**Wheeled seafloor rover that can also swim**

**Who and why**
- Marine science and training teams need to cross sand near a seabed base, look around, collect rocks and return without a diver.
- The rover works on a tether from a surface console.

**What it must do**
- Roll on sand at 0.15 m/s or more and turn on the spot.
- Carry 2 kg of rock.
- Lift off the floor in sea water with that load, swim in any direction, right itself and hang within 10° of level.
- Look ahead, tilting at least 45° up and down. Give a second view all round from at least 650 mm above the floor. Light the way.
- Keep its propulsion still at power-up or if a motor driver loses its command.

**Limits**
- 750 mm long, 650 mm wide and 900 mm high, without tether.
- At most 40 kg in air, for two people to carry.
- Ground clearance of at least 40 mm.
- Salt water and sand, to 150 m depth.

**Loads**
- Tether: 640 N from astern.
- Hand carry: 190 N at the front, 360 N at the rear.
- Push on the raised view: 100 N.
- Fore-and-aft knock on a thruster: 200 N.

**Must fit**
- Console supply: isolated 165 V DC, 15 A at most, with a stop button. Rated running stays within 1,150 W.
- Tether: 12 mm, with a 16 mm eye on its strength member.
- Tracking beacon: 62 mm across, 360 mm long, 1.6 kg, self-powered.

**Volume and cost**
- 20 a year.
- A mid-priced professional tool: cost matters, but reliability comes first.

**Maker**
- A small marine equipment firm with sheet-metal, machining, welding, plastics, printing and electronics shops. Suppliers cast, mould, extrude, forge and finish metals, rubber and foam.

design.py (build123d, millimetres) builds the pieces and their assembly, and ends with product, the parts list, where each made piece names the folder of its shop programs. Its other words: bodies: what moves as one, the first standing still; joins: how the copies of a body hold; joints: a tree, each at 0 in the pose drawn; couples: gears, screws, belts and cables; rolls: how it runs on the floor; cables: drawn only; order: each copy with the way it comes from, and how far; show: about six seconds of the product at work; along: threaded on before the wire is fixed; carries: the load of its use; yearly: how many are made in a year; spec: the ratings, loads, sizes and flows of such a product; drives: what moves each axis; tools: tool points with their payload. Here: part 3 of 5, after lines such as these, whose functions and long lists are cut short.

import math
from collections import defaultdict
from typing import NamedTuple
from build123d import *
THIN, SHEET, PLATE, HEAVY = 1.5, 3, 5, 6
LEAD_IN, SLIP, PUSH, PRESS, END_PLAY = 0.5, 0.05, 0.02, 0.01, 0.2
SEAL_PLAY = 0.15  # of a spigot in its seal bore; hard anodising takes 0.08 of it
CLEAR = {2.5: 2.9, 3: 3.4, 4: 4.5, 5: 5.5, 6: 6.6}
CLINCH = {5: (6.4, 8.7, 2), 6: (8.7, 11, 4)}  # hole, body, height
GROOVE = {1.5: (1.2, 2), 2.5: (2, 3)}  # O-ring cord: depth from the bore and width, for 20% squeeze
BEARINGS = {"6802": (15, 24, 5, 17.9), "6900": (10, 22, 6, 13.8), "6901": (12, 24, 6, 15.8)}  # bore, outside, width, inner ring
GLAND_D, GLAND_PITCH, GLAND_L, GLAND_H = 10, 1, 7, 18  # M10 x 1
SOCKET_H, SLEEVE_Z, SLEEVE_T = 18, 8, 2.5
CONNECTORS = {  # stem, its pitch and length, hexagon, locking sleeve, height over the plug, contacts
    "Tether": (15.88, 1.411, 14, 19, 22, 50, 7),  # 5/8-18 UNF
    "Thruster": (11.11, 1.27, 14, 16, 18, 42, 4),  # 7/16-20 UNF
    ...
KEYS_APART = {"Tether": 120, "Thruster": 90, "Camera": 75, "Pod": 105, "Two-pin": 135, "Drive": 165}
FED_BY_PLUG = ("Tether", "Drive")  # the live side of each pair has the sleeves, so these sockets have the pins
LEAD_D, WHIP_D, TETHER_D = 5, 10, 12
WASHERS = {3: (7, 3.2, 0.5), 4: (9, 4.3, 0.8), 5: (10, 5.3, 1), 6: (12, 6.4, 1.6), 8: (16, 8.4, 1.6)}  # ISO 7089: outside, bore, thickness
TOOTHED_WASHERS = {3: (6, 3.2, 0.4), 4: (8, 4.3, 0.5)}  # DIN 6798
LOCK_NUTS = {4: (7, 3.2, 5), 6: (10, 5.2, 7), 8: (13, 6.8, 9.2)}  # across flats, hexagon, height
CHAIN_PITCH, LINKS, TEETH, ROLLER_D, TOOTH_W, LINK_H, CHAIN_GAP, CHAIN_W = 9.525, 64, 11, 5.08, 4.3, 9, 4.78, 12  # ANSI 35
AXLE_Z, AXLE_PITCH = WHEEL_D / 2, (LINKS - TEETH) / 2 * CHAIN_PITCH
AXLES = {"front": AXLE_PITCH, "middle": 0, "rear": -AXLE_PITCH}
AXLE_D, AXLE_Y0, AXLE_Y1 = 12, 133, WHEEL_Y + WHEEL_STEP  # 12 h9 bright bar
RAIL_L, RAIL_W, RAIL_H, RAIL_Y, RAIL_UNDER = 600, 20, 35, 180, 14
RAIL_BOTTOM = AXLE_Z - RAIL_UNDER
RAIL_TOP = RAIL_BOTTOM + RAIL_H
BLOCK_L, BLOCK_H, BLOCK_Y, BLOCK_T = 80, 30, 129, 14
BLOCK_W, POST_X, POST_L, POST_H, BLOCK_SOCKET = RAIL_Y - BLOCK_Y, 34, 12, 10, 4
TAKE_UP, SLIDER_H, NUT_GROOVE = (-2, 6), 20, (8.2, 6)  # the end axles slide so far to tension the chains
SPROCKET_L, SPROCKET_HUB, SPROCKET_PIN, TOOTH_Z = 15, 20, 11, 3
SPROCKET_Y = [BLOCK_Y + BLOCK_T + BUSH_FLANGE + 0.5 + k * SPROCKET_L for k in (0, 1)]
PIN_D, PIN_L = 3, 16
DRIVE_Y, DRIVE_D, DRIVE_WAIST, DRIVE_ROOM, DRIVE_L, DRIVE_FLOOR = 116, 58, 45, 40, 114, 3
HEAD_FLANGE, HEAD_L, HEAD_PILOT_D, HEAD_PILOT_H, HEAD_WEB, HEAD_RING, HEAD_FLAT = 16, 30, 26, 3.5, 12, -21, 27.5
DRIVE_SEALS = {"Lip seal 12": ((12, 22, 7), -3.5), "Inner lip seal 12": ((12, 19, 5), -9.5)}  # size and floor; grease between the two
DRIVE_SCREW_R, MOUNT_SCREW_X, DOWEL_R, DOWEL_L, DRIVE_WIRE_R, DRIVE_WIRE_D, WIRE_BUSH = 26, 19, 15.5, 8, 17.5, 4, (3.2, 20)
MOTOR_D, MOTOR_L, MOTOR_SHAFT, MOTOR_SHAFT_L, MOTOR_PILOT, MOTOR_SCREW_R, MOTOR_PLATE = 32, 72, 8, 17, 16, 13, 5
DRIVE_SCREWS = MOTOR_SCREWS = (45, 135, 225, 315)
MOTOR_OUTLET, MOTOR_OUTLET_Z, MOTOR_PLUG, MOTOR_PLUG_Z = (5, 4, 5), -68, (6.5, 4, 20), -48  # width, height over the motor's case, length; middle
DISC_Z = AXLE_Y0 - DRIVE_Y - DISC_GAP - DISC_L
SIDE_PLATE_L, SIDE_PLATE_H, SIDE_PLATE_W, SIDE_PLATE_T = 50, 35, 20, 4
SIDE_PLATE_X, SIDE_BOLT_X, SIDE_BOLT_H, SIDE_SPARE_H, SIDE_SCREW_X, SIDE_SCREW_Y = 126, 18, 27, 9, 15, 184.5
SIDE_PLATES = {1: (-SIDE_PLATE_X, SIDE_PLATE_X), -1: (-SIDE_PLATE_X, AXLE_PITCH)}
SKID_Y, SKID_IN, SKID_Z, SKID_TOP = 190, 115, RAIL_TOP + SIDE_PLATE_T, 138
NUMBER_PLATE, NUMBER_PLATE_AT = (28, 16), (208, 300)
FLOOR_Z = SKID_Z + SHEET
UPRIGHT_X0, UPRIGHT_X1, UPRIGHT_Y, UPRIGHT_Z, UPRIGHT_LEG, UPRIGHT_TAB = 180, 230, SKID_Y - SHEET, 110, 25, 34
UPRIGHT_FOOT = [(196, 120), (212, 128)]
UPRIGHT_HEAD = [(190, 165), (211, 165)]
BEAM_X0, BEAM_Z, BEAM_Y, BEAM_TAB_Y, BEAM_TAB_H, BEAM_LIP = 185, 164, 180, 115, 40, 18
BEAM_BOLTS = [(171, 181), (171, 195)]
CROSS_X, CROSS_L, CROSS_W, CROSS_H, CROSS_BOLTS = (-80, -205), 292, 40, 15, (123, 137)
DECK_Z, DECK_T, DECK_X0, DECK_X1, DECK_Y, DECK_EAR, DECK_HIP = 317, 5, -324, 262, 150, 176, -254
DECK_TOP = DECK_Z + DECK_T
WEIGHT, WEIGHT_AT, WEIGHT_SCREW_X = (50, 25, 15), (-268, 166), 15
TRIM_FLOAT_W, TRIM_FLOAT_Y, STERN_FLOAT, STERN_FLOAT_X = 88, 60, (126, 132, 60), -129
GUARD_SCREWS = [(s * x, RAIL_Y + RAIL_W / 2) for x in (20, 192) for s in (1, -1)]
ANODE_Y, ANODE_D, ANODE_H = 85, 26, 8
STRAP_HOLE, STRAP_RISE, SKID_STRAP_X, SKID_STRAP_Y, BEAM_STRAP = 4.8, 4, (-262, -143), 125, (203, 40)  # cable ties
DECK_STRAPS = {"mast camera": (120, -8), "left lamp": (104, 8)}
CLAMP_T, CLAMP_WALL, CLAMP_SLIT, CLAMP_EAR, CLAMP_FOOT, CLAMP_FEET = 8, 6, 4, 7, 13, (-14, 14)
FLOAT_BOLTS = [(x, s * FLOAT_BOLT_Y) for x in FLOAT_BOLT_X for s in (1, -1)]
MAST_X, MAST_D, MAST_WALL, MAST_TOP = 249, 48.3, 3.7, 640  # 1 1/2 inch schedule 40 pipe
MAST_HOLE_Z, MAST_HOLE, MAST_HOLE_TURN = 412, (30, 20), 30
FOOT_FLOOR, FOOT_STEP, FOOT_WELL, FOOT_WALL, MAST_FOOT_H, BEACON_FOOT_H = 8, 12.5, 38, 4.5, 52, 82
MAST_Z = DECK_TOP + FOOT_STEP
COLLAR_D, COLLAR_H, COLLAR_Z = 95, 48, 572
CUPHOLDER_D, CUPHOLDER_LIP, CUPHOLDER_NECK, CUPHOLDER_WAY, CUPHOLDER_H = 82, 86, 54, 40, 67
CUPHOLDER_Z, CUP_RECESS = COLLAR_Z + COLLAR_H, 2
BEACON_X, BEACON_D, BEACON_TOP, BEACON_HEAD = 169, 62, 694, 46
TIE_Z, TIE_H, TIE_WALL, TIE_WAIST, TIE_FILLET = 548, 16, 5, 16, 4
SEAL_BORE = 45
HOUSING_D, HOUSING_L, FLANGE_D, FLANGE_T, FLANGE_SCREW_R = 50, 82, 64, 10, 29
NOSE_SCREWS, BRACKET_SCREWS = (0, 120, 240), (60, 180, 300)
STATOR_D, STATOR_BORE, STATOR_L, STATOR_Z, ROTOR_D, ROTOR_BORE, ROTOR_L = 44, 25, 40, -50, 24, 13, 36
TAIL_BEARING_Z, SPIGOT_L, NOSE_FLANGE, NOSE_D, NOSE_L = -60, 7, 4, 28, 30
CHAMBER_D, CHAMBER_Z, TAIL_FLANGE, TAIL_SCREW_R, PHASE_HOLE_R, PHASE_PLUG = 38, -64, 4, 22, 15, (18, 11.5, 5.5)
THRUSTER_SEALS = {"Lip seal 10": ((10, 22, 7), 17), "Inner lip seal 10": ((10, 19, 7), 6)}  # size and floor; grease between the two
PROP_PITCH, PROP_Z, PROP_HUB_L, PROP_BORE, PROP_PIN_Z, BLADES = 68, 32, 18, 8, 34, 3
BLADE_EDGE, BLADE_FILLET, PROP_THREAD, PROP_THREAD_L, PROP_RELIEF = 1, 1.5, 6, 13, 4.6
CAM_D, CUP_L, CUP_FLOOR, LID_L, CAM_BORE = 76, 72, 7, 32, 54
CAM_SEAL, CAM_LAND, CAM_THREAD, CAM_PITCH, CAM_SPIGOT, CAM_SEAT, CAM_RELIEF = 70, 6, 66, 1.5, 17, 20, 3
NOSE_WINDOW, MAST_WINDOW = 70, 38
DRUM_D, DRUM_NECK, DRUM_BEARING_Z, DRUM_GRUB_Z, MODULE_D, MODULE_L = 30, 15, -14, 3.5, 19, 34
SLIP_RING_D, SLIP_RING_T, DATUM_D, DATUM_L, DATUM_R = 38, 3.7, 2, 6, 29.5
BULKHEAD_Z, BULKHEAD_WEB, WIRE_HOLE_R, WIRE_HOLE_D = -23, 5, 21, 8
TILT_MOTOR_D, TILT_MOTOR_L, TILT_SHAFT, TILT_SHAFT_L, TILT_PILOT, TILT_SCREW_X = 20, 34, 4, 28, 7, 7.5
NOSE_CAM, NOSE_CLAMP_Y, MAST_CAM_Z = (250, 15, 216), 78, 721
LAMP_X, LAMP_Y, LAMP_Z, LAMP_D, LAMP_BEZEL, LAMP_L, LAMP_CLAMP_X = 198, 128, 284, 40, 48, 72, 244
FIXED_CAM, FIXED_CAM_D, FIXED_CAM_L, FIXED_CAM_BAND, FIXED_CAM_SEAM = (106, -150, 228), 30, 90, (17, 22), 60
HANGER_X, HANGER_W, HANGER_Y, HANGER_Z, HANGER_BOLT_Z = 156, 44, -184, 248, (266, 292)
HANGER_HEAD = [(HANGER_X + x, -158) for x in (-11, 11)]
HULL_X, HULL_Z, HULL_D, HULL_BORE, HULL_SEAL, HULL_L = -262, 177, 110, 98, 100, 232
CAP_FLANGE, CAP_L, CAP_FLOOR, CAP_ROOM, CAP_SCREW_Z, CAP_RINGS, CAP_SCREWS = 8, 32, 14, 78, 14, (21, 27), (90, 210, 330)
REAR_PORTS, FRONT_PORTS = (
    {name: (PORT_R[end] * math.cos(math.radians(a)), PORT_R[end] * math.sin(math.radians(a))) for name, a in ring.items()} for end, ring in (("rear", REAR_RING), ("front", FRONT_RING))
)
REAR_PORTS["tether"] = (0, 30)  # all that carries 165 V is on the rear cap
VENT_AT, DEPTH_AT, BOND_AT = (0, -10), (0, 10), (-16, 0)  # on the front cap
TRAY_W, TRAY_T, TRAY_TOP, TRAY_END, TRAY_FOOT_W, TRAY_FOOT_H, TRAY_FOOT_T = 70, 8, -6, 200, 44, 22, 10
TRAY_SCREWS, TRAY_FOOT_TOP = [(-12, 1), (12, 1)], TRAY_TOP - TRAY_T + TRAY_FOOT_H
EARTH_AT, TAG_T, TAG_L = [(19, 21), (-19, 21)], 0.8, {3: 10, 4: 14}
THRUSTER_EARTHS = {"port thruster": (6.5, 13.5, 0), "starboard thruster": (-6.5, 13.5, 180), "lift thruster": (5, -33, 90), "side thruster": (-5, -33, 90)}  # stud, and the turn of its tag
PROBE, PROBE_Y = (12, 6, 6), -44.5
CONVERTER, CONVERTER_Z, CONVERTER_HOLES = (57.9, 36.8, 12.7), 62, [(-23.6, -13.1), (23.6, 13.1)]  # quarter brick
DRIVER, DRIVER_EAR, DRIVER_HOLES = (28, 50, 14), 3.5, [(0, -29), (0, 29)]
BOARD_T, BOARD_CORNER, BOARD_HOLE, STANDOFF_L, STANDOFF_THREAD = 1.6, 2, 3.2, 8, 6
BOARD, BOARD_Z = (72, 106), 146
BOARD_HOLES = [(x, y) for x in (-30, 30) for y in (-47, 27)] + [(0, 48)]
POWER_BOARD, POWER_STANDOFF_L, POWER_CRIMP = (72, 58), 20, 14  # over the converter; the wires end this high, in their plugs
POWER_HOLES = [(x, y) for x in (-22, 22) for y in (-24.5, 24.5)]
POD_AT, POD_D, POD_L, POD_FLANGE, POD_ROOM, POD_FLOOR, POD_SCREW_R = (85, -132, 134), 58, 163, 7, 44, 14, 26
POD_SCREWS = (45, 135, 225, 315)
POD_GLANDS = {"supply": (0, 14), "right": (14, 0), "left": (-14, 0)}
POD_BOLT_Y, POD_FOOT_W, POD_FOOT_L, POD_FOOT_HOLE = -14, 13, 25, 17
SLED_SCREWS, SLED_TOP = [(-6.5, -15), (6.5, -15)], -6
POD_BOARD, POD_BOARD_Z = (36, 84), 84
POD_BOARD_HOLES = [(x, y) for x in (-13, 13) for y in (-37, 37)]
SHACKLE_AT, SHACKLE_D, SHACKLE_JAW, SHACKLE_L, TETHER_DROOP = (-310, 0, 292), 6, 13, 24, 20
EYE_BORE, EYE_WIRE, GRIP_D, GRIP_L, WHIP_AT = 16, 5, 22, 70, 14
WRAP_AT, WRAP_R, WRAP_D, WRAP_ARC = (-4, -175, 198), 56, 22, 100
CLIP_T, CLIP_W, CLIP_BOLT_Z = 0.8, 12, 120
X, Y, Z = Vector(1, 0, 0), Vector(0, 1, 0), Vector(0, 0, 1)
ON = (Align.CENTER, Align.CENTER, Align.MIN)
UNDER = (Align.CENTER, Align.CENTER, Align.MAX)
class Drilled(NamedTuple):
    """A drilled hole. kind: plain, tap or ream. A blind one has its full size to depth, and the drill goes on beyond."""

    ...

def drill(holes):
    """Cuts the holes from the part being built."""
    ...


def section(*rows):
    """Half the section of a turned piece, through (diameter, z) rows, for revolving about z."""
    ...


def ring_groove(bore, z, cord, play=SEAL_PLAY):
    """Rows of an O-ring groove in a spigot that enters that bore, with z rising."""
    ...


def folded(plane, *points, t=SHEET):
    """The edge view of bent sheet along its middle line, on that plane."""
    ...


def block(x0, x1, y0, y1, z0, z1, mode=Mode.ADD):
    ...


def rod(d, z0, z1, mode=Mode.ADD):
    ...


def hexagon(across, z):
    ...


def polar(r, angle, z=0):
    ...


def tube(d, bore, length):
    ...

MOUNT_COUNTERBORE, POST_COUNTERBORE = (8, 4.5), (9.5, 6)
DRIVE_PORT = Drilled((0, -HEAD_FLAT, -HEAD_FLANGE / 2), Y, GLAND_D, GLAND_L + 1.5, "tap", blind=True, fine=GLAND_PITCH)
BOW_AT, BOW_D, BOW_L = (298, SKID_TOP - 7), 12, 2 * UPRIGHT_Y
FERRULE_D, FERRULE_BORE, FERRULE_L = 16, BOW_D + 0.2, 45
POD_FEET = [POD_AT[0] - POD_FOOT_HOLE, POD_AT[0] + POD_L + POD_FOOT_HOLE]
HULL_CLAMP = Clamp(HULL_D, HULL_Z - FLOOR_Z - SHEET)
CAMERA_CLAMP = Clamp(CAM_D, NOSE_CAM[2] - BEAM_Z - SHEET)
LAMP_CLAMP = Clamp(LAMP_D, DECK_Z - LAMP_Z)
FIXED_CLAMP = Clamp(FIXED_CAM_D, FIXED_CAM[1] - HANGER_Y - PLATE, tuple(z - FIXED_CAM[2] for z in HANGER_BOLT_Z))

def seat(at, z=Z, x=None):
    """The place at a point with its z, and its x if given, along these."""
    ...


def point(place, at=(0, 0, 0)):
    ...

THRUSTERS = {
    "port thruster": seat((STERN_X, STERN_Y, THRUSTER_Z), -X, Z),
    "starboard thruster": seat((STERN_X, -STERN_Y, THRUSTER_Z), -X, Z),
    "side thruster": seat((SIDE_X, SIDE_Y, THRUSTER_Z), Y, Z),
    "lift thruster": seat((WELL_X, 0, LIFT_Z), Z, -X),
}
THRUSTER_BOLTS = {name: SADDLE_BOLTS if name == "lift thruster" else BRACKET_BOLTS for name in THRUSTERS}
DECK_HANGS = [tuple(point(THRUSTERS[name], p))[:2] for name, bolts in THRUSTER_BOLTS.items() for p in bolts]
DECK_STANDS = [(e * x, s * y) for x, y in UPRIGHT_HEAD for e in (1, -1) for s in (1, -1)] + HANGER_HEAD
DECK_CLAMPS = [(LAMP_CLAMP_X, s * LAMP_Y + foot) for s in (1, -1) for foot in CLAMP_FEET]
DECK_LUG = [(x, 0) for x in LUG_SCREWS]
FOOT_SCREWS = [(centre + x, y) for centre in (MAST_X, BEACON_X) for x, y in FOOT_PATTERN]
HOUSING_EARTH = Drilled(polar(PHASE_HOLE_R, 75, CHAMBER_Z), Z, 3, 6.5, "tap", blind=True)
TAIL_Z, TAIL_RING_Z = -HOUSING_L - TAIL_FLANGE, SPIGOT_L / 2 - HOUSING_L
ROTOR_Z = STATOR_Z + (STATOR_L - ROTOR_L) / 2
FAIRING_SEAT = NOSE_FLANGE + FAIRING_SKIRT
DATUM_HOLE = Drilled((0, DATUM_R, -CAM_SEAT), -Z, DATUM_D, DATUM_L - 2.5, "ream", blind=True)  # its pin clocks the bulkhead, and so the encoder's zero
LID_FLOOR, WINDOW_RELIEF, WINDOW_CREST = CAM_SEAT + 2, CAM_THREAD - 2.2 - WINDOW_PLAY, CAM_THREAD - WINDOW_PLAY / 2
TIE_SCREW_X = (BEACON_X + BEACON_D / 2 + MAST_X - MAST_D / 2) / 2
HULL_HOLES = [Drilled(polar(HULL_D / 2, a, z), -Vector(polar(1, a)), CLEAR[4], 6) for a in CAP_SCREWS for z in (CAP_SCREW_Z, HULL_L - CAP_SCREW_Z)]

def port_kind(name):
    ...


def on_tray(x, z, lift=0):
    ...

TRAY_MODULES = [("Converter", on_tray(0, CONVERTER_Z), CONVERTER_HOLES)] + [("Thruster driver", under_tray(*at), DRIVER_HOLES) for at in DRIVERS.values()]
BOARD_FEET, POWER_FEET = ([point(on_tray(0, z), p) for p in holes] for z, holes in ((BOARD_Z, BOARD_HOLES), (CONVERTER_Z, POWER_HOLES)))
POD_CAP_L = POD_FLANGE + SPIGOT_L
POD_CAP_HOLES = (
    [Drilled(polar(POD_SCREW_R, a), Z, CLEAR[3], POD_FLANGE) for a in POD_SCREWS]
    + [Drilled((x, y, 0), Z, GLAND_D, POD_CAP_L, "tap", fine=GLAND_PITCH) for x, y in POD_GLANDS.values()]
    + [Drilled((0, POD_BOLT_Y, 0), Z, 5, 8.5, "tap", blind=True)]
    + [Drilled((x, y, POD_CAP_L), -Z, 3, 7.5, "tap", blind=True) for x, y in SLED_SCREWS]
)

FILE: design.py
def make_pod_cap():
    spigot = SEAL_BORE - SEAL_PLAY
    with BuildPart() as part:
        groove = ring_groove(SEAL_BORE, POD_FLANGE + SPIGOT_L / 2, 1.5)
        revolve(section((0, 0), (POD_D, 0, -0.3), (POD_D, POD_FLANGE), (spigot, POD_FLANGE), *groove, (spigot, POD_CAP_L, -LEAD_IN), (0, POD_CAP_L)), Axis.Z)
        drill(POD_CAP_HOLES)
    return part.part


POD_BOARD_AT, SLED_FOOT = seat((0, SLED_TOP, POD_BOARD_Z), Y, X), 4


def make_pod_sled():
    floor = SLED_TOP - 3
    with BuildPart() as part:
        block(-12, 12, floor - 9, floor, POD_CAP_L, POD_CAP_L + SLED_FOOT)
        block(-12, 12, floor - 2.5, floor, POD_CAP_L, POD_BOARD_Z + POD_BOARD[1] / 2)
        for s in (1, -1):
            block(s * 11.5, s * 14, floor - 7, floor, POD_CAP_L, POD_BOARD_Z + POD_BOARD[1] / 2)
        with Locations(*[POD_BOARD_AT * Pos(p) for p in POD_BOARD_HOLES]):
            Cylinder(3.5, 8, align=UNDER)
            Cylinder(1.15, 12, align=UNDER, mode=Mode.SUBTRACT)
        drill([Drilled((x, y, POD_CAP_L), Z, CLEAR[3], SLED_FOOT) for x, y in SLED_SCREWS])
    return part.part


POD_BOLT_H = POD_AT[2] + POD_BOLT_Y - FLOOR_Z


def make_pod_foot():
    with BuildPart() as part:
        extrude(folded(Plane.XZ, (SHEET / 2, POD_BOLT_H + 7), (SHEET / 2, SHEET / 2), (POD_FOOT_L, SHEET / 2)), POD_FOOT_W / 2, both=True)
        drill([Drilled((0, 0, POD_BOLT_H), X, CLEAR[5], SHEET), Drilled((POD_FOOT_HOLE, 0, 0), Z, CLINCH[5][0], SHEET)])
    return part.part


# ======== Standard parts and fittings


def cap_screw(d, length):
    head, key = {2.5: (4.5, 2), 3: (5.5, 2.5), 4: (7, 3), 5: (8.5, 4)}[d]
    with BuildPart() as part:
        revolve(section((0, -length), (d, -length, -0.12 * d), (d, 0), (head, 0), (head, d, -0.1 * d), (0, d)), Axis.Z)
        extrude(hexagon(key, d), -0.55 * d, mode=Mode.SUBTRACT)
    return part.part


def button_screw(d, length):
    head, key = {3: (5.7, 2), 4: (7.6, 2.5), 5: (9.5, 3), 6: (10.5, 4)}[d]
    with BuildPart() as part:
        revolve(section((0, -length), (d, -length, -0.1 * d), (d, 0), (head, 0), (head, 0.08 * d), (0.8 * head, 0.36 * d, 0.6 * d), (0.82 * d, 0.55 * d), (0, 0.55 * d)), Axis.Z)
        extrude(hexagon(key, 0.55 * d), -0.35 * d, mode=Mode.SUBTRACT)
    return part.part


def sunk_screw(d, length):
    with BuildPart() as part:
        revolve(section((0, -length), (d, -length, -0.1 * d), (d, -0.62 * d), (2.24 * d, 0), (0, 0)), Axis.Z)
        extrude(hexagon((d + 1) / 2, 0), -0.44 * d, mode=Mode.SUBTRACT)
    return part.part


def set_screw(d, length):
    with BuildPart() as part:
        revolve(section((0, -length), (d, -length, -0.12 * d), (d, 0), (0, 0)), Axis.Z)
        extrude(hexagon(d / 2, 0), -0.4 * length, mode=Mode.SUBTRACT)
    return part.part


def dowel(d, length):
    with BuildPart() as part:
        revolve(section((0, 0), (d, 0, -0.3), (d, length, -0.3), (0, length)), Axis.Z)
    return part.part


def clinch_nut(d):
    shank, body, height = CLINCH[d]
    with BuildPart() as part:
        revolve(section((d, -0.9), (shank, -0.9), (shank, 0), (body, 0), (body, height), (d, height)), Axis.Z)
    return part.part


def grooved_pin(d, length):
    """As driven home. Its three raised grooves, 0.2 over the hole when new, are drawn as an even oversize"""
    return dowel(d + 0.04, length)


def standoff(length):
    with BuildPart() as part:
        extrude(hexagon(5.5, 0), length)
        rod(3, -STANDOFF_THREAD, 0)
        rod(3, length - STANDOFF_THREAD, length, Mode.SUBTRACT)
    return part.part


def cable_tie(d):
    """Its barbed foot is pushed into a hole; the cable runs along x."""
    barbs = [row for z in (-4.5, -3, -1.5) for row in ((STRAP_HOLE - 1.5, z), (STRAP_HOLE + 0.08, z + 0.5), (STRAP_HOLE + 0.08, z + 1.5))]
    with BuildPart() as part:
        revolve(section((0, -4.5), *barbs, (10, 0), (6, 2), (6, STRAP_RISE - 0.5), (0, STRAP_RISE - 0.5)), Axis.Z)
        with BuildSketch(Plane((0, 0, STRAP_RISE + d / 2), z_dir=X)):
            Circle(d / 2 + 1.2)
            Circle(d / 2, mode=Mode.SUBTRACT)
        extrude(amount=2.3, both=True)
    return part.part


def lock_nut(d):
    across, flats, height = LOCK_NUTS[d]
    with BuildPart() as part:
        extrude(hexagon(across, 0), flats)
        rod(across - 0.6, flats, height)
        Hole(d / 2)
    return part.part


def make_nut():
    with BuildPart() as part:
        extrude(hexagon(8, 0), 4.7)
        Hole(2.5)
    return part.part


def make_tapping_screw():
    with BuildPart() as part:
        revolve(section((0, -9.5), (0.6, -9.5), (2.9, -7.2), (2.9, 0), (5.5, 0), (5.5, 2.4, 1.2), (0, 2.4)), Axis.Z)
    return part.part


def o_ring(bore, cord):
    """As it lies between its groove and that bore, pressed by both."""
    with BuildPart() as part:
        Torus((bore - GROOVE[cord][0]) / 2, cord / 2)
    return part.part


def inner_ring(size):
    bore, _, width, split = BEARINGS[size]
    with BuildPart() as part:
        revolve(section((bore, 0, -0.3), (split, 0), (split, width), (bore, width, -0.3)), Axis.Z)
    return part.part


def outer_ring(size):
    _, d, width, split = BEARINGS[size]
    with BuildPart() as part:
        revolve(section((split + 0.1, 0), (d, 0, -0.3), (d, width, -0.3), (split + 0.1, width)), Axis.Z)
    return part.part


def lip_seal(shaft, d, width):
    with BuildPart() as part:
        revolve(section((shaft + 2, 0), (d + 0.2, 0, -0.4), (d + 0.2, width), (d - 2.4, width), (d - 2.4, 1.5), (shaft + 3.6, 1.5), (shaft + 2.6, width - 1), (shaft + 0.8, width - 1), (shaft - 0.3, width - 2)), Axis.Z)
    return part.part


def make_gland():
    with BuildPart() as part:
        revolve(section((0, -GLAND_L), (GLAND_D, -GLAND_L), (GLAND_D, 5.5), (14.5, 5.5), (14.5, 12.5, 4), (10.4, GLAND_H), (0, GLAND_H)), Axis.Z)
        extrude(hexagon(13, 0), 3.5)
        Hole(LEAD_D / 2)
    return part.part


def make_grommet():
    with BuildPart() as part:
        low, high, rim = BULKHEAD_Z, -CAM_SPIGOT, WIRE_HOLE_D + 3
        revolve(section((5, low - 1.5), (rim, low - 1.5, 1), (rim, low), (WIRE_HOLE_D, low), (WIRE_HOLE_D, high), (rim, high), (rim, high + 1.5, 1), (5, high + 1.5)), Axis.Z)
    return part.part


def make_wire_bush():
    return tube(DRIVE_WIRE_D - SLIP, *WIRE_BUSH)


def earth_tag(d):
    with BuildPart() as part:
        rod(2 * d, 0, TAG_T)
        block(0, TAG_L[d], -d / 2, d / 2, 0, TAG_T)
        block(TAG_L[d] - 1.5 * d, TAG_L[d], -d / 2, d / 2, 0, d)
        Hole(CLEAR[d] / 2)
    return part.part


def contacts(kind, way, mode):
    """Adds the pins of a connector, or cuts their sleeves, from the mating face along way (1 or -1)."""
    *_, sleeve, _, count = CONNECTORS[kind]
    with PolarLocations(sleeve / 2 - SLEEVE_T - 2.2, count, 180 / count):
        rod(1.1 if mode == Mode.ADD else 1.2, SOCKET_H, SOCKET_H + way * (4 if mode == Mode.ADD else 5), mode)


def bulkhead_socket(kind):
    stem, _, reach, across, sleeve, *_ = CONNECTORS[kind]
    r = sleeve / 2 - SLEEVE_T
    with BuildPart() as part:
        rod(stem, -reach, 0)
        extrude(hexagon(across, 0), SLEEVE_Z - 2)
        rod(2 * r, SLEEVE_Z - 2, SOCKET_H)
        with Locations(Rot(0, 0, 0), Rot(0, 0, KEYS_APART[kind])):
            block(r - 1, r + 1, -1, 1, SLEEVE_Z, SOCKET_H, Mode.SUBTRACT)
        contacts(kind, *((1, Mode.ADD) if kind in FED_BY_PLUG else (-1, Mode.SUBTRACT)))
    return part.part


def cable_plug(kind):
    *_, sleeve, height, _ = CONNECTORS[kind]
    r, top = sleeve / 2 - SLEEVE_T, SOCKET_H + 6
    with BuildPart() as part:
        revolve(section((0, SOCKET_H), (2 * r, SOCKET_H), (2 * r, SLEEVE_Z), (sleeve, SLEEVE_Z, -LEAD_IN), (sleeve, top, -1), (sleeve - 3, top), (sleeve - 6, height), (0, height)), Axis.Z)
        with Locations(Rot(0, 0, 0), Rot(0, 0, KEYS_APART[kind])):
            block(r - 0.9, r + 1, -0.9, 0.9, SLEEVE_Z + 1, SOCKET_H)
        contacts(kind, *((1, Mode.SUBTRACT) if kind in FED_BY_PLUG else (-1, Mode.ADD)))
    return part.part


def port_plug(reach):
    """The vent plug and the depth sensor: a hexagon head on an M10 x 1 stem."""
    with BuildPart() as part:
        rod(GLAND_D, -reach, 0)
        extrude(hexagon(14, 0), 7)
        rod(5, 5, 7, Mode.SUBTRACT)
    return part.part


ANODE_NUT_HOLE = Drilled((0, 0, 0), Z, PROP_THREAD, 8.5, "tap")


def make_anode_nut():
    with BuildPart() as part:
        extrude(hexagon(14, 0), 5)
        revolve(section((0, 5), (13.8, 5), (11, 11, 3), (0, 11)), Axis.Z)
        drill([ANODE_NUT_HOLE])
    return part.part


# The shackle's pin lies on y, and its bow, the tether's eye and the grip follow along x.
CROWN_R = (SHACKLE_JAW + SHACKLE_D) / 2
CROWN_X = SHACKLE_D / 2 + SHACKLE_L - SHACKLE_JAW / 2
EYE_X = CROWN_X + SHACKLE_JAW / 2 + EYE_BORE / 2 - 0.1
GRIP_X = EYE_X + EYE_BORE / 2 + EYE_WIRE + 3


def make_shackle():
    with BuildPart() as part:
        with BuildSketch(Plane.YZ.offset(CROWN_X)):
            with Locations((-CROWN_R, 0)):
                Circle(SHACKLE_D / 2 - SLIP)
        revolve(axis=Axis((CROWN_X, 0, 0), Z), revolution_arc=180)
        for s, bore in ((1, SHACKLE_D + 0.4), (-1, SHACKLE_D)):
            with Locations((0, s * CROWN_R, 0)):
                Cylinder(SHACKLE_D / 2 - SLIP, CROWN_X, rotation=(0, 90, 0), align=ON)
                Cylinder(SHACKLE_D, SHACKLE_D, rotation=(90, 0, 0))
                Cylinder(bore / 2, SHACKLE_D, rotation=(90, 0, 0), mode=Mode.SUBTRACT)
    return part.part


def make_shackle_pin():
    """Along z from under its collar. A wire through the tab keeps it from backing out."""
    with BuildPart() as part:
        revolve(section((0, -2 * SHACKLE_D - SHACKLE_JAW), (SHACKLE_D, -2 * SHACKLE_D - SHACKLE_JAW, -0.6), (SHACKLE_D, 0), (9, 0), (9, 2), (0, 2)), Axis.Z)
        with BuildSketch(Plane.XZ):
            with Locations((0, 6)):
                RectangleRounded(8, 10, 2.5)
                Circle(1.25, mode=Mode.SUBTRACT)
        extrude(amount=1.5, both=True)
    return part.part


def make_tether_eye():
    with BuildPart() as part:
        with Locations((EYE_X, 0, 0)):
            Torus((EYE_BORE + EYE_WIRE) / 2, EYE_WIRE / 2, rotation=(90, 0, 0))
        with Locations(Plane.YZ):
            rod(EYE_WIRE - 1, EYE_X + (EYE_BORE + EYE_WIRE) / 2, GRIP_X)
            rod(GRIP_D - 8, GRIP_X - 2, GRIP_X)
    return part.part

def make_tether_grip():
    """Along z from the eye's shoulder. The strength member ends on the eye, and the cores branch off into the whip."""
    with BuildPart() as part:
        revolve(section((0, 0), (GRIP_D, 0, 3), (GRIP_D, 2 * WHIP_AT), (TETHER_D + 2, GRIP_L), (0, GRIP_L)), Axis.Z)
        with Locations(Plane.YZ.shift_origin((0, 0, WHIP_AT))):
            rod(WHIP_D + 4, 0, GRIP_D / 2 + 5)
    return part.part


def make_p_clip():
    r, drop = UPRIGHT_Y + WRAP_AT[1], WRAP_AT[2] - WRAP_R - CLIP_BOLT_Z
    with BuildPart() as part:
        Cylinder(r, CLIP_W)
        block(-r, 2 * CLIP_T - r, -drop - 6, 0, -CLIP_W / 2, CLIP_W / 2)
        Hole(r - CLIP_T + 0.2)
        drill([Drilled((-r, -drop, 0), X, CLEAR[4], 2 * CLIP_T)])
    return part.part


def make_spiral_wrap():
    """Guards the service loop of the side thruster's lead. Its slit is drawn as slanted cuts"""
    with BuildPart() as part:
        with BuildSketch(Plane.XZ.rotated((0, 0, -WRAP_ARC))):
            with Locations((WRAP_R, 0)):
                Circle(WRAP_D / 2)
                Circle(TETHER_D / 2, mode=Mode.SUBTRACT)
        revolve(axis=Axis.Z, revolution_arc=2 * WRAP_ARC)
        with PolarLocations(WRAP_R, 8, 16 - WRAP_ARC, 2 * WRAP_ARC - 8):
            with Locations((0, 0, 4 - WRAP_D / 2)):
                Box(1.4 * WRAP_D, 3, WRAP_D, rotation=(0, 0, 25), align=ON, mode=Mode.SUBTRACT)
    return part.part


# ======== Putting it together

PLACES, BODIES = defaultdict(list), defaultdict(list, frame=[])
JOINS, JOINTS, DRIVES, COUPLES, CABLES, ROLLERS, PORTS = [], [], [], [], [], [], {}


class Group:
    """Pieces that are put together on the bench, placed in the group's own frame."""

    def __init__(self, name, frame=Location()):
        self.name, self.frame, self.steps = name, frame, []

    def world(self, way):
        return point(self.frame, way) - point(self.frame)

    def copy(self, piece, at=Location(), body="frame"):
        PLACES[piece].append(self.frame * at)
        name = f"{piece}-{len(PLACES[piece])}"
        BODIES[body].append(name)
        return name

    def step(self, names, way=Z, travel=150):
        self.steps.append({"put": names, "from": tuple(self.world(way)), "travel": travel} if any("put" in s for s in self.steps) else {"put": names})

    def put(self, piece, at=Location(), way=Z, travel=150, body="frame", **joins):
        name = self.copy(piece, at, body)
        self.step([name], way, travel)
        JOINS.extend([name, other, how] for how, other in joins.items())
        return name

    def screw(self, piece, spots, way=Z, travel=30, **more):
        """Screws, nuts or pins whose own z is the way they come from."""
        return [self.put(piece, seat(spot, way), way, travel, **more) for spot in spots]

    def washered(self, piece, d, spots, way=Z, travel=30, **more):
        self.screw(f"Washer M{d}", spots, way, travel, **more)
        self.screw(piece, [Vector(spot) + WASHERS[d][2] * way for spot in spots], way, travel, **more)

    def bonded(self, piece, d, spots, way=Z, travel=30):
        """Screws on toothed washers, which bite into bare pads and so earth what they hold."""
        self.screw("Toothed washer M3" if d == 3 else "Toothed washer", spots, way, travel)
        self.screw(piece, [Vector(spot) + TOOTHED_WASHERS[d][2] * way for spot in spots], way, travel)

    def strap(self, sheet, at, way, along=X, d=LEAD_D):
        """A cable tie that keeps a lead out of the propellers."""
        self.put(f"Cable tie {d}", seat(at, way, along), way, 20, press=sheet)

    def clinch(self, sheet, spots, way, d=5):
        self.screw(f"Clinch nut M{d}", spots, way, 8, press=sheet)

    def seals(self, seals, holder):
        for piece, (_, floor) in reversed(seals.items()):
            self.put(piece, Pos(0, 0, floor), press=holder)

    def socket(self, name, kind, at):
        self.put(f"{kind} socket", at, point(at, Z) - point(at))
        PORTS[name] = (kind, self.frame * at)

    def plugs(self, names):
        for kind, at in (PORTS[name] for name in names):
            self.put(f"{kind} plug", at, point(at, Z) - point(at), SOCKET_H - SLEEVE_Z + 5)

    def bearing(self, size, z, way, body):
        rings = [self.copy(f"Bearing {size} inner ring", Pos(0, 0, z), body), self.copy(f"Bearing {size} outer ring", Pos(0, 0, z))]
        self.step(rings, way)
        return rings

    def aside(self, name, at=Location()):
        return Group(f"{self.name} {name}".strip(), self.frame * at)

    def fit(self, group, way=Z, travel=300):
        self.steps.append({"group": group.name, "steps": group.steps})
        self.step(["@" + group.name], way, travel)

    def hinge(self, name, way=Z, **more):
        JOINTS.append({"name": name, "type": "hinge", "on": "frame", "moves": name, "at": tuple(point(self.frame)), "axis": tuple(self.world(way)), **more})


def lead(d, finish, *corners, frame=Location()):
    """A cable along straight runs, each corner rounded as widely as its two runs allow."""
    spots = [point(frame, c) for c in corners]
    runs = [b - a for a, b in zip(spots, spots[1:])]
    turns = [0, *(math.tan(math.radians(a.get_angle(b)) / 2) for a, b in zip(runs, runs[1:])), 0]
    through = [(spots[0], runs[0])]
    for k in range(1, len(runs)):
        radius = 0.97 * min(runs[k - 1].length / (turns[k - 1] + turns[k]), runs[k].length / (turns[k] + turns[k + 1]), 5 * d)
        through += [(spots[k] + run.normalized() * s * radius * turns[k], run) for s, run in ((-1, runs[k - 1]), (1, runs[k]))]
    through.append((spots[-1], runs[-1]))
    CABLES.append({"d": d, "finish": finish, "through": [["frame", tuple(p), tuple(way.normalized())] for p, way in through]})
    return CABLES[-1]["through"]


def axle_set(group, body, fittings):
    """An axle with its two sprockets or collars pinned on between the flanges of its bushes, which they keep in.

    With the pins out it draws outboard through the rail, and block or drive then comes off downward.
    """
    axle = group.put("Axle", Pos(0, 0, AXLE_Y0), body=body)
    hubs = [group.put(piece, Pos(0, 0, y), body=body) for piece, y in zip(fittings, SPROCKET_Y)]
    group.screw("Grooved pin 3x20", [(-SPROCKET_HUB / 2, 0, y + SPROCKET_PIN) for y in SPROCKET_Y], X, body=body, press=axle)
    return hubs


def wheel_drive(group, body):
    motor_at = Pos(0, 0, -HEAD_L - MOTOR_PLATE)
    core = group.aside("motor")
    motor, output = core.copy("Wheel gearmotor", motor_at), core.copy("Wheel gearmotor shaft", motor_at * QUARTER, body)
    core.step([motor, output])
    core.put("Motor plate", motor_at)
    core.screw("Countersunk screw M3x10", [polar(MOTOR_SCREW_R, a, -HEAD_L) for a in MOTOR_SCREWS])
    spindle = core.aside("spindle")
    shaft = spindle.put("Drive shaft", QUARTER, body=body)
    for z, way in ((-HEAD_L, -Z), (-HEAD_WEB - BEARINGS["6802"][2], Z)):
        JOINS.append([spindle.bearing("6802", z, way, body)[0], shaft, "press"])
    core.fit(spindle)
    head = group.put("Drive head")
    group.seals(DRIVE_SEALS, head)
    group.put("O-ring 42", Pos(0, 0, HEAD_RING), -Z)
    group.screw("Pin 3x8", [(s * DOWEL_R, 0, DOWEL_L / 2 - HEAD_L) for s in (1, -1)], -Z, press=head)
    group.socket(body, "Drive", seat(DRIVE_PORT.at, -Y, X))
    group.put("Wire bush", motor_at * Pos(0, -DRIVE_WIRE_R), -Z, glue=head)
    group.fit(core, -Z)
    # The socket's two wires go along the gearbox, and are plugged to the motor's flying leads beside its case.
    group.put("Motor plug", motor_at, -Y, 30, glue=motor)
    port, lane = DRIVE_PORT.at[2] + HEAD_L + MOTOR_PLATE, 0.3 - DRIVE_WIRE_R
    for x, colour in ((-0.6, "red"), (0.6, "black")):
        lead(1, f"{colour} plastic", (x, GLAND_L - HEAD_FLAT, port), (x, lane, port), (x, lane, MOTOR_PLUG_Z + MOTOR_PLUG[2] / 2), frame=group.frame * motor_at)
        lead(1, f"{colour} plastic", (x, lane, MOTOR_PLUG_Z - MOTOR_PLUG[2] / 2), (x, lane, MOTOR_OUTLET_Z + MOTOR_OUTLET[2] / 2), frame=group.frame * motor_at)
    group.put("Drive can", way=-Z)
    group.screw("Cap screw M3x25", [polar(DRIVE_SCREW_R, a) for a in DRIVE_SCREWS])
    group.put("Coupling disc", Pos(0, 0, DISC_Z) * QUARTER, body=body)
    # 0.064 N m x 120 x 0.65 = 5 N m at 25 rpm, used to 4.5; the limit of 1.5 A holds the peak to 6.3, under the gearbox's 8.
    # That peak presses the key with 105 MPa and the tangs with 80, and pulls 373 N in a chain that may work at 390.
    DRIVES.append({"joint": body, "by": [motor, output], "rated": 4.5, "peak": 6.3, "speed": 150, "brake": False})


QUARTER = Rot(0, 0, 90)
SIDES = {"left": 1, "right": -1}


def axle_frame(x, side):
    return seat((x, 0, AXLE_Z), side * Y, side * X)


def chassis_side(name, side):
    group = Group(f"{name} rail")
    rail = group.put("Rail", seat((0, side * RAIL_Y, AXLE_Z), Z, side * X))
    sprockets = {}
    for station, x in AXLES.items():
        frame, body = axle_frame(x, side), f"{name} {station} wheel"
        unit = Group(f"{name} {station} axle", frame)
        unit.hinge(body, side * Z)
        bridge = unit.put("Bearing block" if x else "Drive mount", seat((0, 0, BLOCK_Y), Z, -X if x * side < 0 else X))
        unit.put("Bush", seat((0, 0, BLOCK_Y + BLOCK_T), -Z), press=bridge)
        slider = unit.aside("slider", Pos(0, 0, RAIL_Y))
        if not x:
            drive = unit.aside("drive", Pos(0, 0, DRIVE_Y))
            wheel_drive(drive, body)
            unit.fit(drive, -Z)
            unit.screw("Cap screw M4x30", [(s * MOUNT_SCREW_X, 0, BLOCK_Y + BLOCK_T - MOUNT_COUNTERBORE[1]) for s in (1, -1)])
        unit.frame = frame * QUARTER
        sprockets[station] = axle_set(unit, body, ["Sprocket" if x <= 0 else "Axle collar", "Sprocket" if x >= 0 else "Axle collar"])
        if x:
            slider.put("Bush", way=-Z, press=slider.put("Slider"))
            unit.fit(slider)
        else:
            group.put("Bush", frame * Pos(0, 0, RAIL_Y), -side * Y, press=rail)
        group.fit(unit, -side * Y)
        heads = BLOCK_Y if x else DRIVE_Y + POST_COUNTERBORE[1]
        group.screw("Cap screw M5x70", [(x + s * POST_X, side * heads, AXLE_Z) for s in (1, -1)], -side * Y, 140)
        for s in (1, -1) if x else ():
            group.put("Nut M5", frame * Pos(s * POST_X, 0, RAIL_Y + RAIL_W - NUT_GROOVE[1]), side * Y, 30)
    # Each chain is closed with its end axle slid in. The two ends of a cross tube are slid out together, to 4 of sag, before their screws are tightened.
    for k, station in enumerate(("rear", "front")):
        chain = group.copy("Chain", axle_frame(AXLES[station] / 2, side) * Pos(0, 0, SPROCKET_Y[k] + TOOTH_Z + TOOTH_W / 2))
        group.steps.append({"put": [chain], "in_place": "opened"})
        COUPLES.append({"follows": f"{name} {station} wheel", "drive": f"{name} middle wheel", "between": [sprockets[station][k], sprockets["middle"][k]], "belt": chain})
    group.put(f"{name.title()} chain guard", way=-Z, travel=80)
    group.screw("Button screw M4x8", [(x, side * y, RAIL_BOTTOM - THIN) for x, y in GUARD_SCREWS], -Z)
    for x in SIDE_PLATES[side]:
        group.put("Side plate", seat((x, side * (SKID_Y + SIDE_PLATE_T), RAIL_TOP), Z, -side * X))
        group.screw("Countersunk screw M4x12", [(x + s * SIDE_SCREW_X, side * SIDE_SCREW_Y, SKID_Z) for s in (1, -1)], travel=50)
    return group


def thruster(name):
    group, ducted = Group(name, THRUSTERS[name]), name != "lift thruster"
    group.hinge(name)
    housing = group.put("Thruster housing")
    stator = group.put("Thruster stator", Pos(0, 0, STATOR_Z), glue=housing)
    spindle = group.aside("spindle")
    shaft = spindle.put("Thruster shaft", body=name)
    rotor = spindle.put("Thruster rotor", Pos(0, 0, ROTOR_Z), -Z, body=name, glue=shaft)
    for size, z, way in (("6900", TAIL_BEARING_Z, -Z), ("6901", -SPIGOT_L, Z)):
        JOINS.append([spindle.bearing(size, z, way, name)[0], shaft, "press"])
    group.fit(spindle)
    cap = group.aside("nose")
    cap.seals(THRUSTER_SEALS, cap.put("Thruster nose"))
    cap.put("O-ring 42", Pos(0, 0, -SPIGOT_L / 2), -Z)
    group.fit(cap)
    group.put("Duct" if ducted else "Fairing")
    group.washered("Cap screw M3x16", 3, [polar(FLANGE_SCREW_R, a, FAIRING_SEAT) for a in NOSE_SCREWS], travel=70)
    group.screw("Grooved pin 3x16", [(-PIN_L / 2, 0, PROP_PIN_Z)], X, body=name, press=shaft)
    group.put("Propeller", Pos(0, 0, PROP_Z), body=name)
    # The pin drives the propeller; the lock nut's washer seats on the shaft, and the anode is jammed on the nut.
    group.washered("Lock nut M6", PROP_THREAD, [(0, 0, PROP_Z + PROP_HUB_L)], body=name)
    group.put("Anode nut", Pos(0, 0, PROP_Z + PROP_HUB_L + WASHERS[PROP_THREAD][2] + LOCK_NUTS[PROP_THREAD][2]), body=name)
    # The lead is plugged and earthed in the open chamber; then the tail cap slides down it, and the gland is tightened.
    stud, plug, mouth = Vector(HOUSING_EARTH.at), Vector(0, -8, CHAMBER_Z), Vector(0, 0, SPIGOT_L - HOUSING_L)
    tag, ends = seat(stud, -Z, -X - Y), [plug + Vector(s * PHASE_PLUG[0] / 2, 0, -PHASE_PLUG[2] / 2) for s in (-1, 1)]
    group.put("Earth tag M3", tag, -Z)
    group.screw("Button screw M3x6", [stud - TAG_T * Z], -Z, 40)
    group.put("Phase plug", Pos(plug), -Z, glue=housing)
    lead(1.5, "green and yellow plastic", point(tag, (TAG_L[3], 0, 1.5)), point(tag, (TAG_L[3] + 4, 0, 1.5)), mouth + 3 * Z + Y, mouth + Y, frame=group.frame)
    lead(2.5, "black plastic", (-PHASE_HOLE_R, 0, STATOR_Z), (-PHASE_HOLE_R, 0, ends[0].Z), ends[0] - 6 * X, ends[0], frame=group.frame)
    lead(2.5, "black plastic", ends[1], ends[1] + 6 * X, (PHASE_HOLE_R, 3, ends[1].Z), mouth + 5 * Z - Y, mouth - Y, frame=group.frame)
    tail = group.aside("tail")
    tail.put("Tail cap")
    tail.put("O-ring 35", Pos(0, 0, TAIL_RING_Z))
    tail.screw("Gland", [(0, 0, TAIL_Z)], -Z)
    group.fit(tail, -Z)
    group.bonded("Cap screw M3x10", 3, [polar(TAIL_SCREW_R, a, TAIL_Z) for a in NOSE_SCREWS], -Z)
    mount = group.aside("mount")
    under, t = (-X, HEAVY) if ducted else (-Z, SHEET)
    mount.clinch(mount.put("Thruster bracket" if ducted else "Lift saddle"), [Vector(p) + t * under for p in THRUSTER_BOLTS[name]], under)
    group.fit(mount, -Z)
    group.screw("Cap screw M3x12" if ducted else "Cap screw M3x10", [polar(FLANGE_SCREW_R, a, -FLANGE_T - t) for a in BRACKET_SCREWS], -Z, 90)
    # 250 W in and 0.65 N m at 3000 rpm give about 60 N on the 100 mm propeller. Climbing, the lift thruster's jet leaves
    # between fairing and bell mouth through 80% of the propeller's ring, 15 degrees off the axis, past four spokes: 51 N.
    # Half to two thirds of that jet then meets the drive cans and the housing's front end, which takes 9 to 16 N back: 35 to 42 N lift the rover.
    DRIVES.append({"joint": name, "by": [stator, rotor], "rated": 0.65, "peak": 1.3, "speed": 18000, "brake": False})
    return group


CAMERAS = {"nose camera": seat(NOSE_CAM, -Y, X), "mast camera": seat((MAST_X, 0, MAST_CAM_Z), Z, X)}
TILT_MOTOR_END = BULKHEAD_Z - TILT_MOTOR_L


def camera(kind, length, body):
    group = Group(f"{kind.lower()} camera", CAMERAS[f"{kind.lower()} camera"])
    group.hinge(body)
    group.put("Pin 2x6", Pos(DATUM_HOLE.at) * Pos(0, 0, -DATUM_HOLE.depth), press=group.put("Camera cup"))
    group.screw("Gland", [(0, 0, -CUP_L)], -Z)
    works = group.aside("works")
    bulkhead = works.put("Camera bulkhead")
    works.put("Grommet", Pos(-WIRE_HOLE_R, 0), -Z, 30)
    motor, output = works.copy("Camera gearmotor", Pos(0, 0, BULKHEAD_Z)), works.copy("Camera gearmotor shaft", Pos(0, 0, BULKHEAD_Z), body)
    works.step([motor, output], -Z)
    works.screw("Cap screw M2.5x8", [(s * TILT_SCREW_X, 0, BULKHEAD_Z + BULKHEAD_WEB) for s in (1, -1)])
    JOINS.append([works.bearing("6901", DRUM_BEARING_Z, Z, body)[1], bulkhead, "press"])
    # A slip ring takes the module's supply and video, so that the drum turns without end.
    still, turning = DRUM_BEARING_Z + BEARINGS["6901"][2], -SLIP_RING_T - END_PLAY
    brushes, tracks = works.copy("Slip ring stator", Pos(0, 0, still)), works.copy("Slip ring rotor", Pos(0, 0, turning), body)
    works.step([brushes, tracks])
    JOINS.append([brushes, bulkhead, "glue"])
    works.put(f"{kind} drum", body=body, glue=tracks)
    works.screw("Set screw M3x12", [(TILT_SHAFT / 2 + 11.5, 0, DRUM_GRUB_Z)], X, body=body)
    works.put("Camera module", seat((0, 0, length / 2), X), X, body=body)
    works.screw("Set screw M3x5", [(0, MODULE_D / 2 - SLIP + 5, length / 2)], Y, body=body)
    group.fit(works)
    glazing = group.aside("window")
    glazing.put(f"{kind} window", Pos(0, 0, length / 2))
    for z, way in ((-CAM_LAND / 2, -Z), (length + CAM_LAND / 2, Z)):
        glazing.put("O-ring 67", Pos(0, 0, z), way)
    group.fit(glazing)
    cover = group.aside("lid")
    lid = cover.put("Camera lid", seat((0, 0, length), -Z))
    JOINS.append([cover.bearing("6901", length + LID_FLOOR, -Z, body)[1], lid, "press"])
    group.fit(cover)
    group.screw("Vent screw", [(0, 0, length + LID_L)])
    DRIVES.append({"joint": body, "by": [motor, output], "rated": 0.2, "peak": 0.5, "speed": 30, "brake": False})
    r, rim = WIRE_HOLE_R + 3, SLIP_RING_D / 2
    rise = [(-4, TILT_MOTOR_END), (-4, TILT_MOTOR_END - 6), (-WIRE_HOLE_R, TILT_MOTOR_END - 6), (-WIRE_HOLE_R, DRUM_BEARING_Z), (-r, still + SLIP_RING_T / 2), (-rim, still + SLIP_RING_T / 2)]
    lead(1.5, "black rubber", *[(x, 0, z) for x, z in rise], frame=group.frame)
    onward = [(-rim, turning + SLIP_RING_T / 2), (-r, turning + SLIP_RING_T / 2), (-r, length / 2), (-MODULE_L / 2, length / 2)]
    for spot in lead(1.5, "black rubber", *[(x, 0, z) for x, z in onward], frame=group.frame):
        spot[0] = body
    return group


def clamp_on(group, piece, clamp, at, gripped, way, travel=150):
    """Slides a ring clamp on and draws it shut."""
    name = group.put(piece, at, way, travel, clamp=gripped)
    for fastener, s in (("Cap screw M4x25", 1), ("Lock nut M4", -1)):
        group.screw(fastener, [point(at, (clamp.pinch[0], s * clamp.pinch[1]))], point(at, s * Y) - point(at))
    return name


HULL = seat((HULL_X, 0, HULL_Z), X, Y)
BOARD_AT, POWER_AT, FRONT_CAP_AT = on_tray(0, BOARD_Z, STANDOFF_L), on_tray(0, CONVERTER_Z, POWER_STANDOFF_L), seat((0, 0, HULL_L), -Z, -X)
EARTH_TAGS = {"Rear cap": [seat((x, y, CAP_FLOOR), Z, -x * X) for x, y in EARTH_AT], "Front cap": [seat((*BOND_AT, CAP_FLOOR), Z, Y)]}
THRUSTER_TAGS = {name: Pos(x, y, CAP_FLOOR) * Rot(0, 0, turn) for name, (x, y, turn) in THRUSTER_EARTHS.items()}


def hull_end(group, piece, ports):
    cap = group.put(piece)
    for z in CAP_RINGS:
        group.put("O-ring 95", Pos(0, 0, z))
    for name, (x, y) in ports.items():
        group.socket(name, port_kind(name), seat((x, y, 0), -Z, Y))
    for at in EARTH_TAGS[piece]:
        group.put("Earth tag M4", at)
        group.screw("Cap screw M4x8", [point(at, TAG_T * Z)])
    # A probe lies 1.5 over the bilge at each end, so that it is wetted first, bow up or down.
    group.put("Leak probe", Pos(0, PROBE_Y, CAP_L), glue=cap)


def hull():
    group = Group("housing", HULL)
    barrel = group.put("Hull tube")
    for x, way in zip(CROSS_X, (Z, -Z)):
        clamp_on(group, "Hull clamp", HULL_CLAMP, seat((0, 0, x - HULL_X), Z, -Y), barrel, way)
    rear = group.aside("rear cap")
    hull_end(rear, "Rear cap", REAR_PORTS)
    # The earth contact of each thruster socket has a stud of its own.
    for at in THRUSTER_TAGS.values():
        rear.put("Earth tag M3", at)
        rear.screw("Button screw M3x6", [point(at, TAG_T * Z)])
    # The housing's own anode lies on a bare pad, and guards the thrusters too through their earth cores.
    rear.put("Anode", seat((0, 0, 0), -Z), -Z)
    rear.screw("Button screw M5x16", [(0, 0, -ANODE_H)], -Z)
    rear.put("Tray")
    rear.screw("Standoff", BOARD_FEET, Y)
    rear.bonded("Cap screw M4x16", 4, [(x, y, CAP_FLOOR + TRAY_FOOT_T) for x, y in TRAY_SCREWS], travel=200)
    rear.screw("Long standoff", POWER_FEET, Y)
    for piece, at, holes in TRAY_MODULES:
        way, grip = point(at, Z) - point(at), CONVERTER[2] if piece == "Converter" else DRIVER_EAR
        rear.put(piece, at, way)
        rear.screw("Cap screw M3x10" if grip == DRIVER_EAR else "Cap screw M3x20", [point(at, (*p, grip)) for p in holes], way)
    for piece, at, holes in (("Control board", BOARD_AT, BOARD_HOLES), ("Power board", POWER_AT, POWER_HOLES)):
        rear.put(piece, at, Y)
        rear.screw("Cap screw M3x6", [point(at, (*p, BOARD_T)) for p in holes], Y)
    group.fit(rear, -Z)
    front = group.aside("front cap", FRONT_CAP_AT)
    hull_end(front, "Front cap", FRONT_PORTS)
    front.screw("Vent plug", [VENT_AT], -Z)
    front.screw("Depth sensor", [DEPTH_AT], -Z)
    group.fit(front)
    # These screws lie outside the O-rings.
    for hole in HULL_HOLES:
        group.bonded("Cap screw M4x10", 4, [hole.at], -hole.along)
    return group


POD = seat(POD_AT, X, Y)


def pod():
    group = Group("pod", POD)
    group.put("Pod cap")
    group.put("O-ring 42", Pos(0, 0, POD_FLANGE + SPIGOT_L / 2))
    group.screw("Gland", POD_GLANDS.values(), -Z)
    group.put("Pod sled")
    group.screw("Cap screw M3x10", [(x, y, POD_CAP_L + SLED_FOOT) for x, y in SLED_SCREWS], travel=130)
    group.put("Wheel board", POD_BOARD_AT, Y)
    group.screw("Tapping screw", [point(POD_BOARD_AT, (*p, BOARD_T)) for p in POD_BOARD_HOLES], Y)
    group.put("Pod can")
    group.screw("Cap screw M3x12", [polar(POD_SCREW_R, a) for a in POD_SCREWS], -Z)
    for z, way in ((0, -Z), (POD_L, Z)):
        angle = group.aside(f"foot {z}", seat((0, FLOOR_Z - POD_AT[2], z), Y, way))
        angle.clinch(angle.put("Pod foot"), [(POD_FOOT_HOLE, 0, SHEET)], Z)
        group.fit(angle, way)
        group.screw("Button screw M5x10", [Vector(0, POD_BOLT_Y, z) + SHEET * way], way)
    return group


def fixed_camera():
    group = Group("fixed camera")
    clamp_on(group, "Fixed camera clamp", FIXED_CLAMP, seat((HANGER_X, *FIXED_CAM[1:]), -X, -Y), group.put("Fixed camera", seat(FIXED_CAM, X)), X)
    angle = group.aside("hanger")
    angle.clinch(angle.put("Camera hanger"), [(x, y, DECK_Z - PLATE) for x, y in HANGER_HEAD], -Z)
    group.fit(angle)
    group.screw("Button screw M4x12", [(HANGER_X, HANGER_Y, z) for z in HANGER_BOLT_Z], -Y)
    return group


def deck():
    group = Group("deck")
    plate = group.put("Deck", Pos(0, 0, DECK_Z))
    group.clinch(plate, [(x, y, DECK_Z) for x, y in FLOAT_BOLTS], -Z, 6)
    group.clinch(plate, [(x, y, DECK_Z) for x, y in FOOT_SCREWS], -Z)
    for spot in DECK_STRAPS.values():
        group.strap(plate, (*spot, DECK_Z), -Z)
    for name in THRUSTERS:
        group.fit(thruster(name), -Z)
    for name, side in SIDES.items():
        light, at = group.aside(f"{name} lamp"), seat((LAMP_X, side * LAMP_Y, LAMP_Z), X)
        light.step([lamp := light.copy("Lamp", at), light.copy("Lamp glass", at)])
        clamp_on(light, "Lamp clamp", LAMP_CLAMP, seat((LAMP_CLAMP_X, side * LAMP_Y, LAMP_Z), -side * X, Z), lamp, -X)
        group.fit(light, -Z)
    for side in SIDES.values():
        group.put("Trim float", Pos(0, side * TRIM_FLOAT_Y, DECK_Z), -Z, glue=plate)
    group.put("Stern float", Pos(STERN_FLOAT_X, 0, DECK_Z), -Z, glue=plate)
    group.put("Tether lug", way=-Z)
    group.screw("Countersunk screw M5x16", [(x, y, DECK_TOP) for x, y in DECK_LUG])
    group.screw("Countersunk screw M5x16", [(x, y, DECK_TOP) for x, y in DECK_HANGS])
    group.screw("Countersunk screw M4x12", [(x, y, DECK_TOP) for x, y in DECK_CLAMPS])
    group.put("Mast foot", Pos(MAST_X, 0, DECK_TOP))
    group.put("Beacon foot", Pos(BEACON_X, 0, DECK_TOP) * Rot(0, 0, 180))
    group.washered("Button screw M5x16", 5, [(x, y, DECK_TOP + FOOT_FLOOR) for x, y in FOOT_SCREWS], travel=110)
    return group

def vehicle():
    group = Group("vehicle")
    group.fit(hull())
    for x, way in zip(CROSS_X, (X, -X)):
        member = group.aside(f"cross member {-x}", seat((x, 0, FLOOR_Z), Z, way))
        member.clinch(member.put("Cross member"), [(0, ANODE_Y, 0)], -Z)
        member.put("Anode", Pos(0, ANODE_Y, SHEET))
        member.screw("Button screw M5x16", [(0, ANODE_Y, SHEET + ANODE_H)])
        group.fit(member, -Z)
        group.screw("Cap screw M4x10", [(x, y, FLOOR_Z) for y in CLAMP_FEET], -Z)
    for name, side in SIDES.items():
        runner = group.aside(f"{name} skid")
        sheet = runner.put(f"{name.title()} skid")
        runner.clinch(sheet, [(x + s * SIDE_BOLT_X, side * UPRIGHT_Y, RAIL_TOP + SIDE_BOLT_H) for x in SIDE_PLATES[side] for s in (1, -1)], -side * Y)
        runner.clinch(sheet, [(x, side * y, SKID_Z) for x in CROSS_X for y in CROSS_BOLTS], -Z)
        for x in SKID_STRAP_X:
            runner.strap(sheet, (x, side * SKID_STRAP_Y, FLOOR_Z), Z, d=2 * LEAD_D)
        runner.put("Trim weight", Pos(WEIGHT_AT[0], side * WEIGHT_AT[1], FLOOR_Z))
        runner.screw("Button screw M5x10", [(WEIGHT_AT[0] + s * WEIGHT_SCREW_X, side * WEIGHT_AT[1], SKID_Z) for s in (1, -1)], -Z)
        for end in (1, -1):
            post, hand = runner.aside("front upright" if end > 0 else "rear upright", seat((0, 0, 0), Z, end * X)), side * end
            sheet = post.put("Left upright" if hand > 0 else "Right upright")
            post.clinch(sheet, [(x, hand * (UPRIGHT_Y - SHEET), z) for x, z in UPRIGHT_FOOT], -hand * Y)
            post.clinch(sheet, [(x, hand * y, DECK_Z - SHEET) for x, y in UPRIGHT_HEAD], -Z)
            if end > 0:
                post.put("Number plate", seat((NUMBER_PLATE_AT[0], side * UPRIGHT_Y, NUMBER_PLATE_AT[1]), side * Y, X), side * Y, 20, glue=sheet)
            runner.fit(post, -side * Y)
            runner.screw("Button screw M5x10", [(end * x, side * SKID_Y, z) for x, z in UPRIGHT_FOOT], side * Y)
        group.fit(runner, side * Y)
        # These end flush with their nuts, clear of the screens on the rear blocks.
        group.screw("Button screw M5x8", [(x, side * y, FLOOR_Z + SHEET) for x in CROSS_X for y in CROSS_BOLTS])
    group.fit(pod(), Y, 150)
    group.screw("Button screw M5x10", [(x, POD_AT[1], SKID_Z) for x in POD_FEET], -Z)
    bow = group.aside("bow rod", seat((BOW_AT[0], -UPRIGHT_Y, BOW_AT[1]), Y))
    handle = bow.put("Bow rod")
    for z, way in ((0, -Z), (BOW_L - FERRULE_L, Z)):
        bow.put("Bow ferrule", Pos(0, 0, z), way, 60, glue=handle)
    group.fit(bow, travel=150)
    beam = group.aside("camera beam")
    beam.fit(camera("Nose", NOSE_WINDOW, "camera tilt"))
    for side, gripped in ((1, "Camera cup-1"), (-1, "Camera lid-1")):
        group.screw("Button screw M4x10", [(BOW_AT[0], side * SKID_Y, BOW_AT[1])], side * Y)
        clamp_on(beam, "Camera clamp", CAMERA_CLAMP, seat((NOSE_CAM[0], side * NOSE_CLAMP_Y, NOSE_CAM[2]), -Y, -Z), gripped, side * Y)
    bar, bolts = beam.aside("bar"), [(s * y, z) for y, z in BEAM_BOLTS for s in (1, -1)]
    sheet = bar.put("Camera beam")
    bar.strap(sheet, (*BEAM_STRAP, BEAM_Z), -Z, Y)
    bar.clinch(sheet, [(UPRIGHT_X1 - 2 * SHEET, *p) for p in bolts], -X)
    beam.fit(bar, -Z)
    beam.screw("Cap screw M4x10", [(NOSE_CAM[0] + x, s * NOSE_CLAMP_Y, BEAM_Z) for x in CLAMP_FEET for s in (1, -1)], -Z)
    group.fit(beam, -X, 125)
    group.screw("Button screw M5x10", [(UPRIGHT_X1, *p) for p in bolts], X)
    group.fit(deck())
    group.fit(fixed_camera())
    group.steps[-1] = {"put": ["@fixed camera"], "path": [(-25, 0, -3), (0, -120, 0)]}
    group.screw("Countersunk screw M5x12", [(x, y, DECK_TOP) for x, y in DECK_STANDS])
    group.plugs(name for name in (*FRONT_PORTS, *REAR_PORTS) if name != "tether")
    loop = group.aside("service loop")
    wrap = loop.put("Spiral wrap", seat(WRAP_AT, -Y, X))
    loop.steps.append({"put": [clip := loop.copy("P-clip", seat(Vector(WRAP_AT) - WRAP_R * Z, X, Y))], "in_place": "opened"})
    JOINS.append([clip, wrap, "clamp"])
    group.fit(loop)
    group.steps[-1] = {"put": ["@" + loop.name], "path": [(0, 0, 30), (0, -80, 0)]}
    group.screw("Button screw M4x10", [(WRAP_AT[0], -SKID_Y, CLIP_BOLT_Z)], -Y)
    group.screw("Lock nut M4", [(WRAP_AT[0], 2 * CLIP_T - UPRIGHT_Y, CLIP_BOLT_Z)], Y)
    return group


def mast():
    group = Group("mast", Pos(MAST_X, 0, 0))
    pipe = group.put("Mast", Pos(0, 0, MAST_Z) * Rot(0, 0, MAST_HOLE_TURN))
    group.put("Mast tie", Pos(TIE_SCREW_X - MAST_X, 0, TIE_Z), clamp=pipe)
    group.put("Mast collar", Pos(0, 0, COLLAR_Z), glue=pipe)
    top = group.aside("head", Pos(0, 0, CUPHOLDER_Z) * Rot(0, 0, 135))
    head = top.put("Mast head", clamp=pipe)
    top.put("Band clamp 54", Pos(0, 0, 9), -Z, clamp=head)
    top.put("Band clamp 82", Pos(0, 0, CUPHOLDER_H - 17), clamp=head)
    group.fit(top)
    group.fit(camera("Mast", MAST_WINDOW, "camera pan"))
    JOINS.append([head, "Camera cup-2", "clamp"])
    return group


SHACKLE = Pos(SHACKLE_AT) * Rot(0, 0, 180) * Rot(0, TETHER_DROOP, 0)
GRIP_AT = seat((GRIP_X, 0, 0), X, -Z)


def shackle_on(group):
    """The tether goes on last. It comes off by the shackle's pin and one plug."""
    end = Group("tether end", SHACKLE)
    bow = end.put("Shackle")
    eye, grip = end.copy("Tether eye"), end.copy("Tether grip", GRIP_AT)
    swing = {"at": tuple(point(SHACKLE, CROWN_X * X)), "axis": tuple(end.world(Z)), "angle": 90}
    end.steps.append({"put": [eye, grip], "turn": swing, "path": [tuple(end.world(move)) for move in ((CROWN_X + CROWN_R - EYE_X) * Y, -2 * SHACKLE_L * X)]})
    group.fit(end, end.world(X), 60)
    group.put("Shackle pin", SHACKLE * seat((0, SHACKLE_JAW / 2 + SHACKLE_D, 0), Y, Z), end.world(Y), 40)
    JOINS.append([eye, bow, "linked"])
    group.plugs(["tether"])
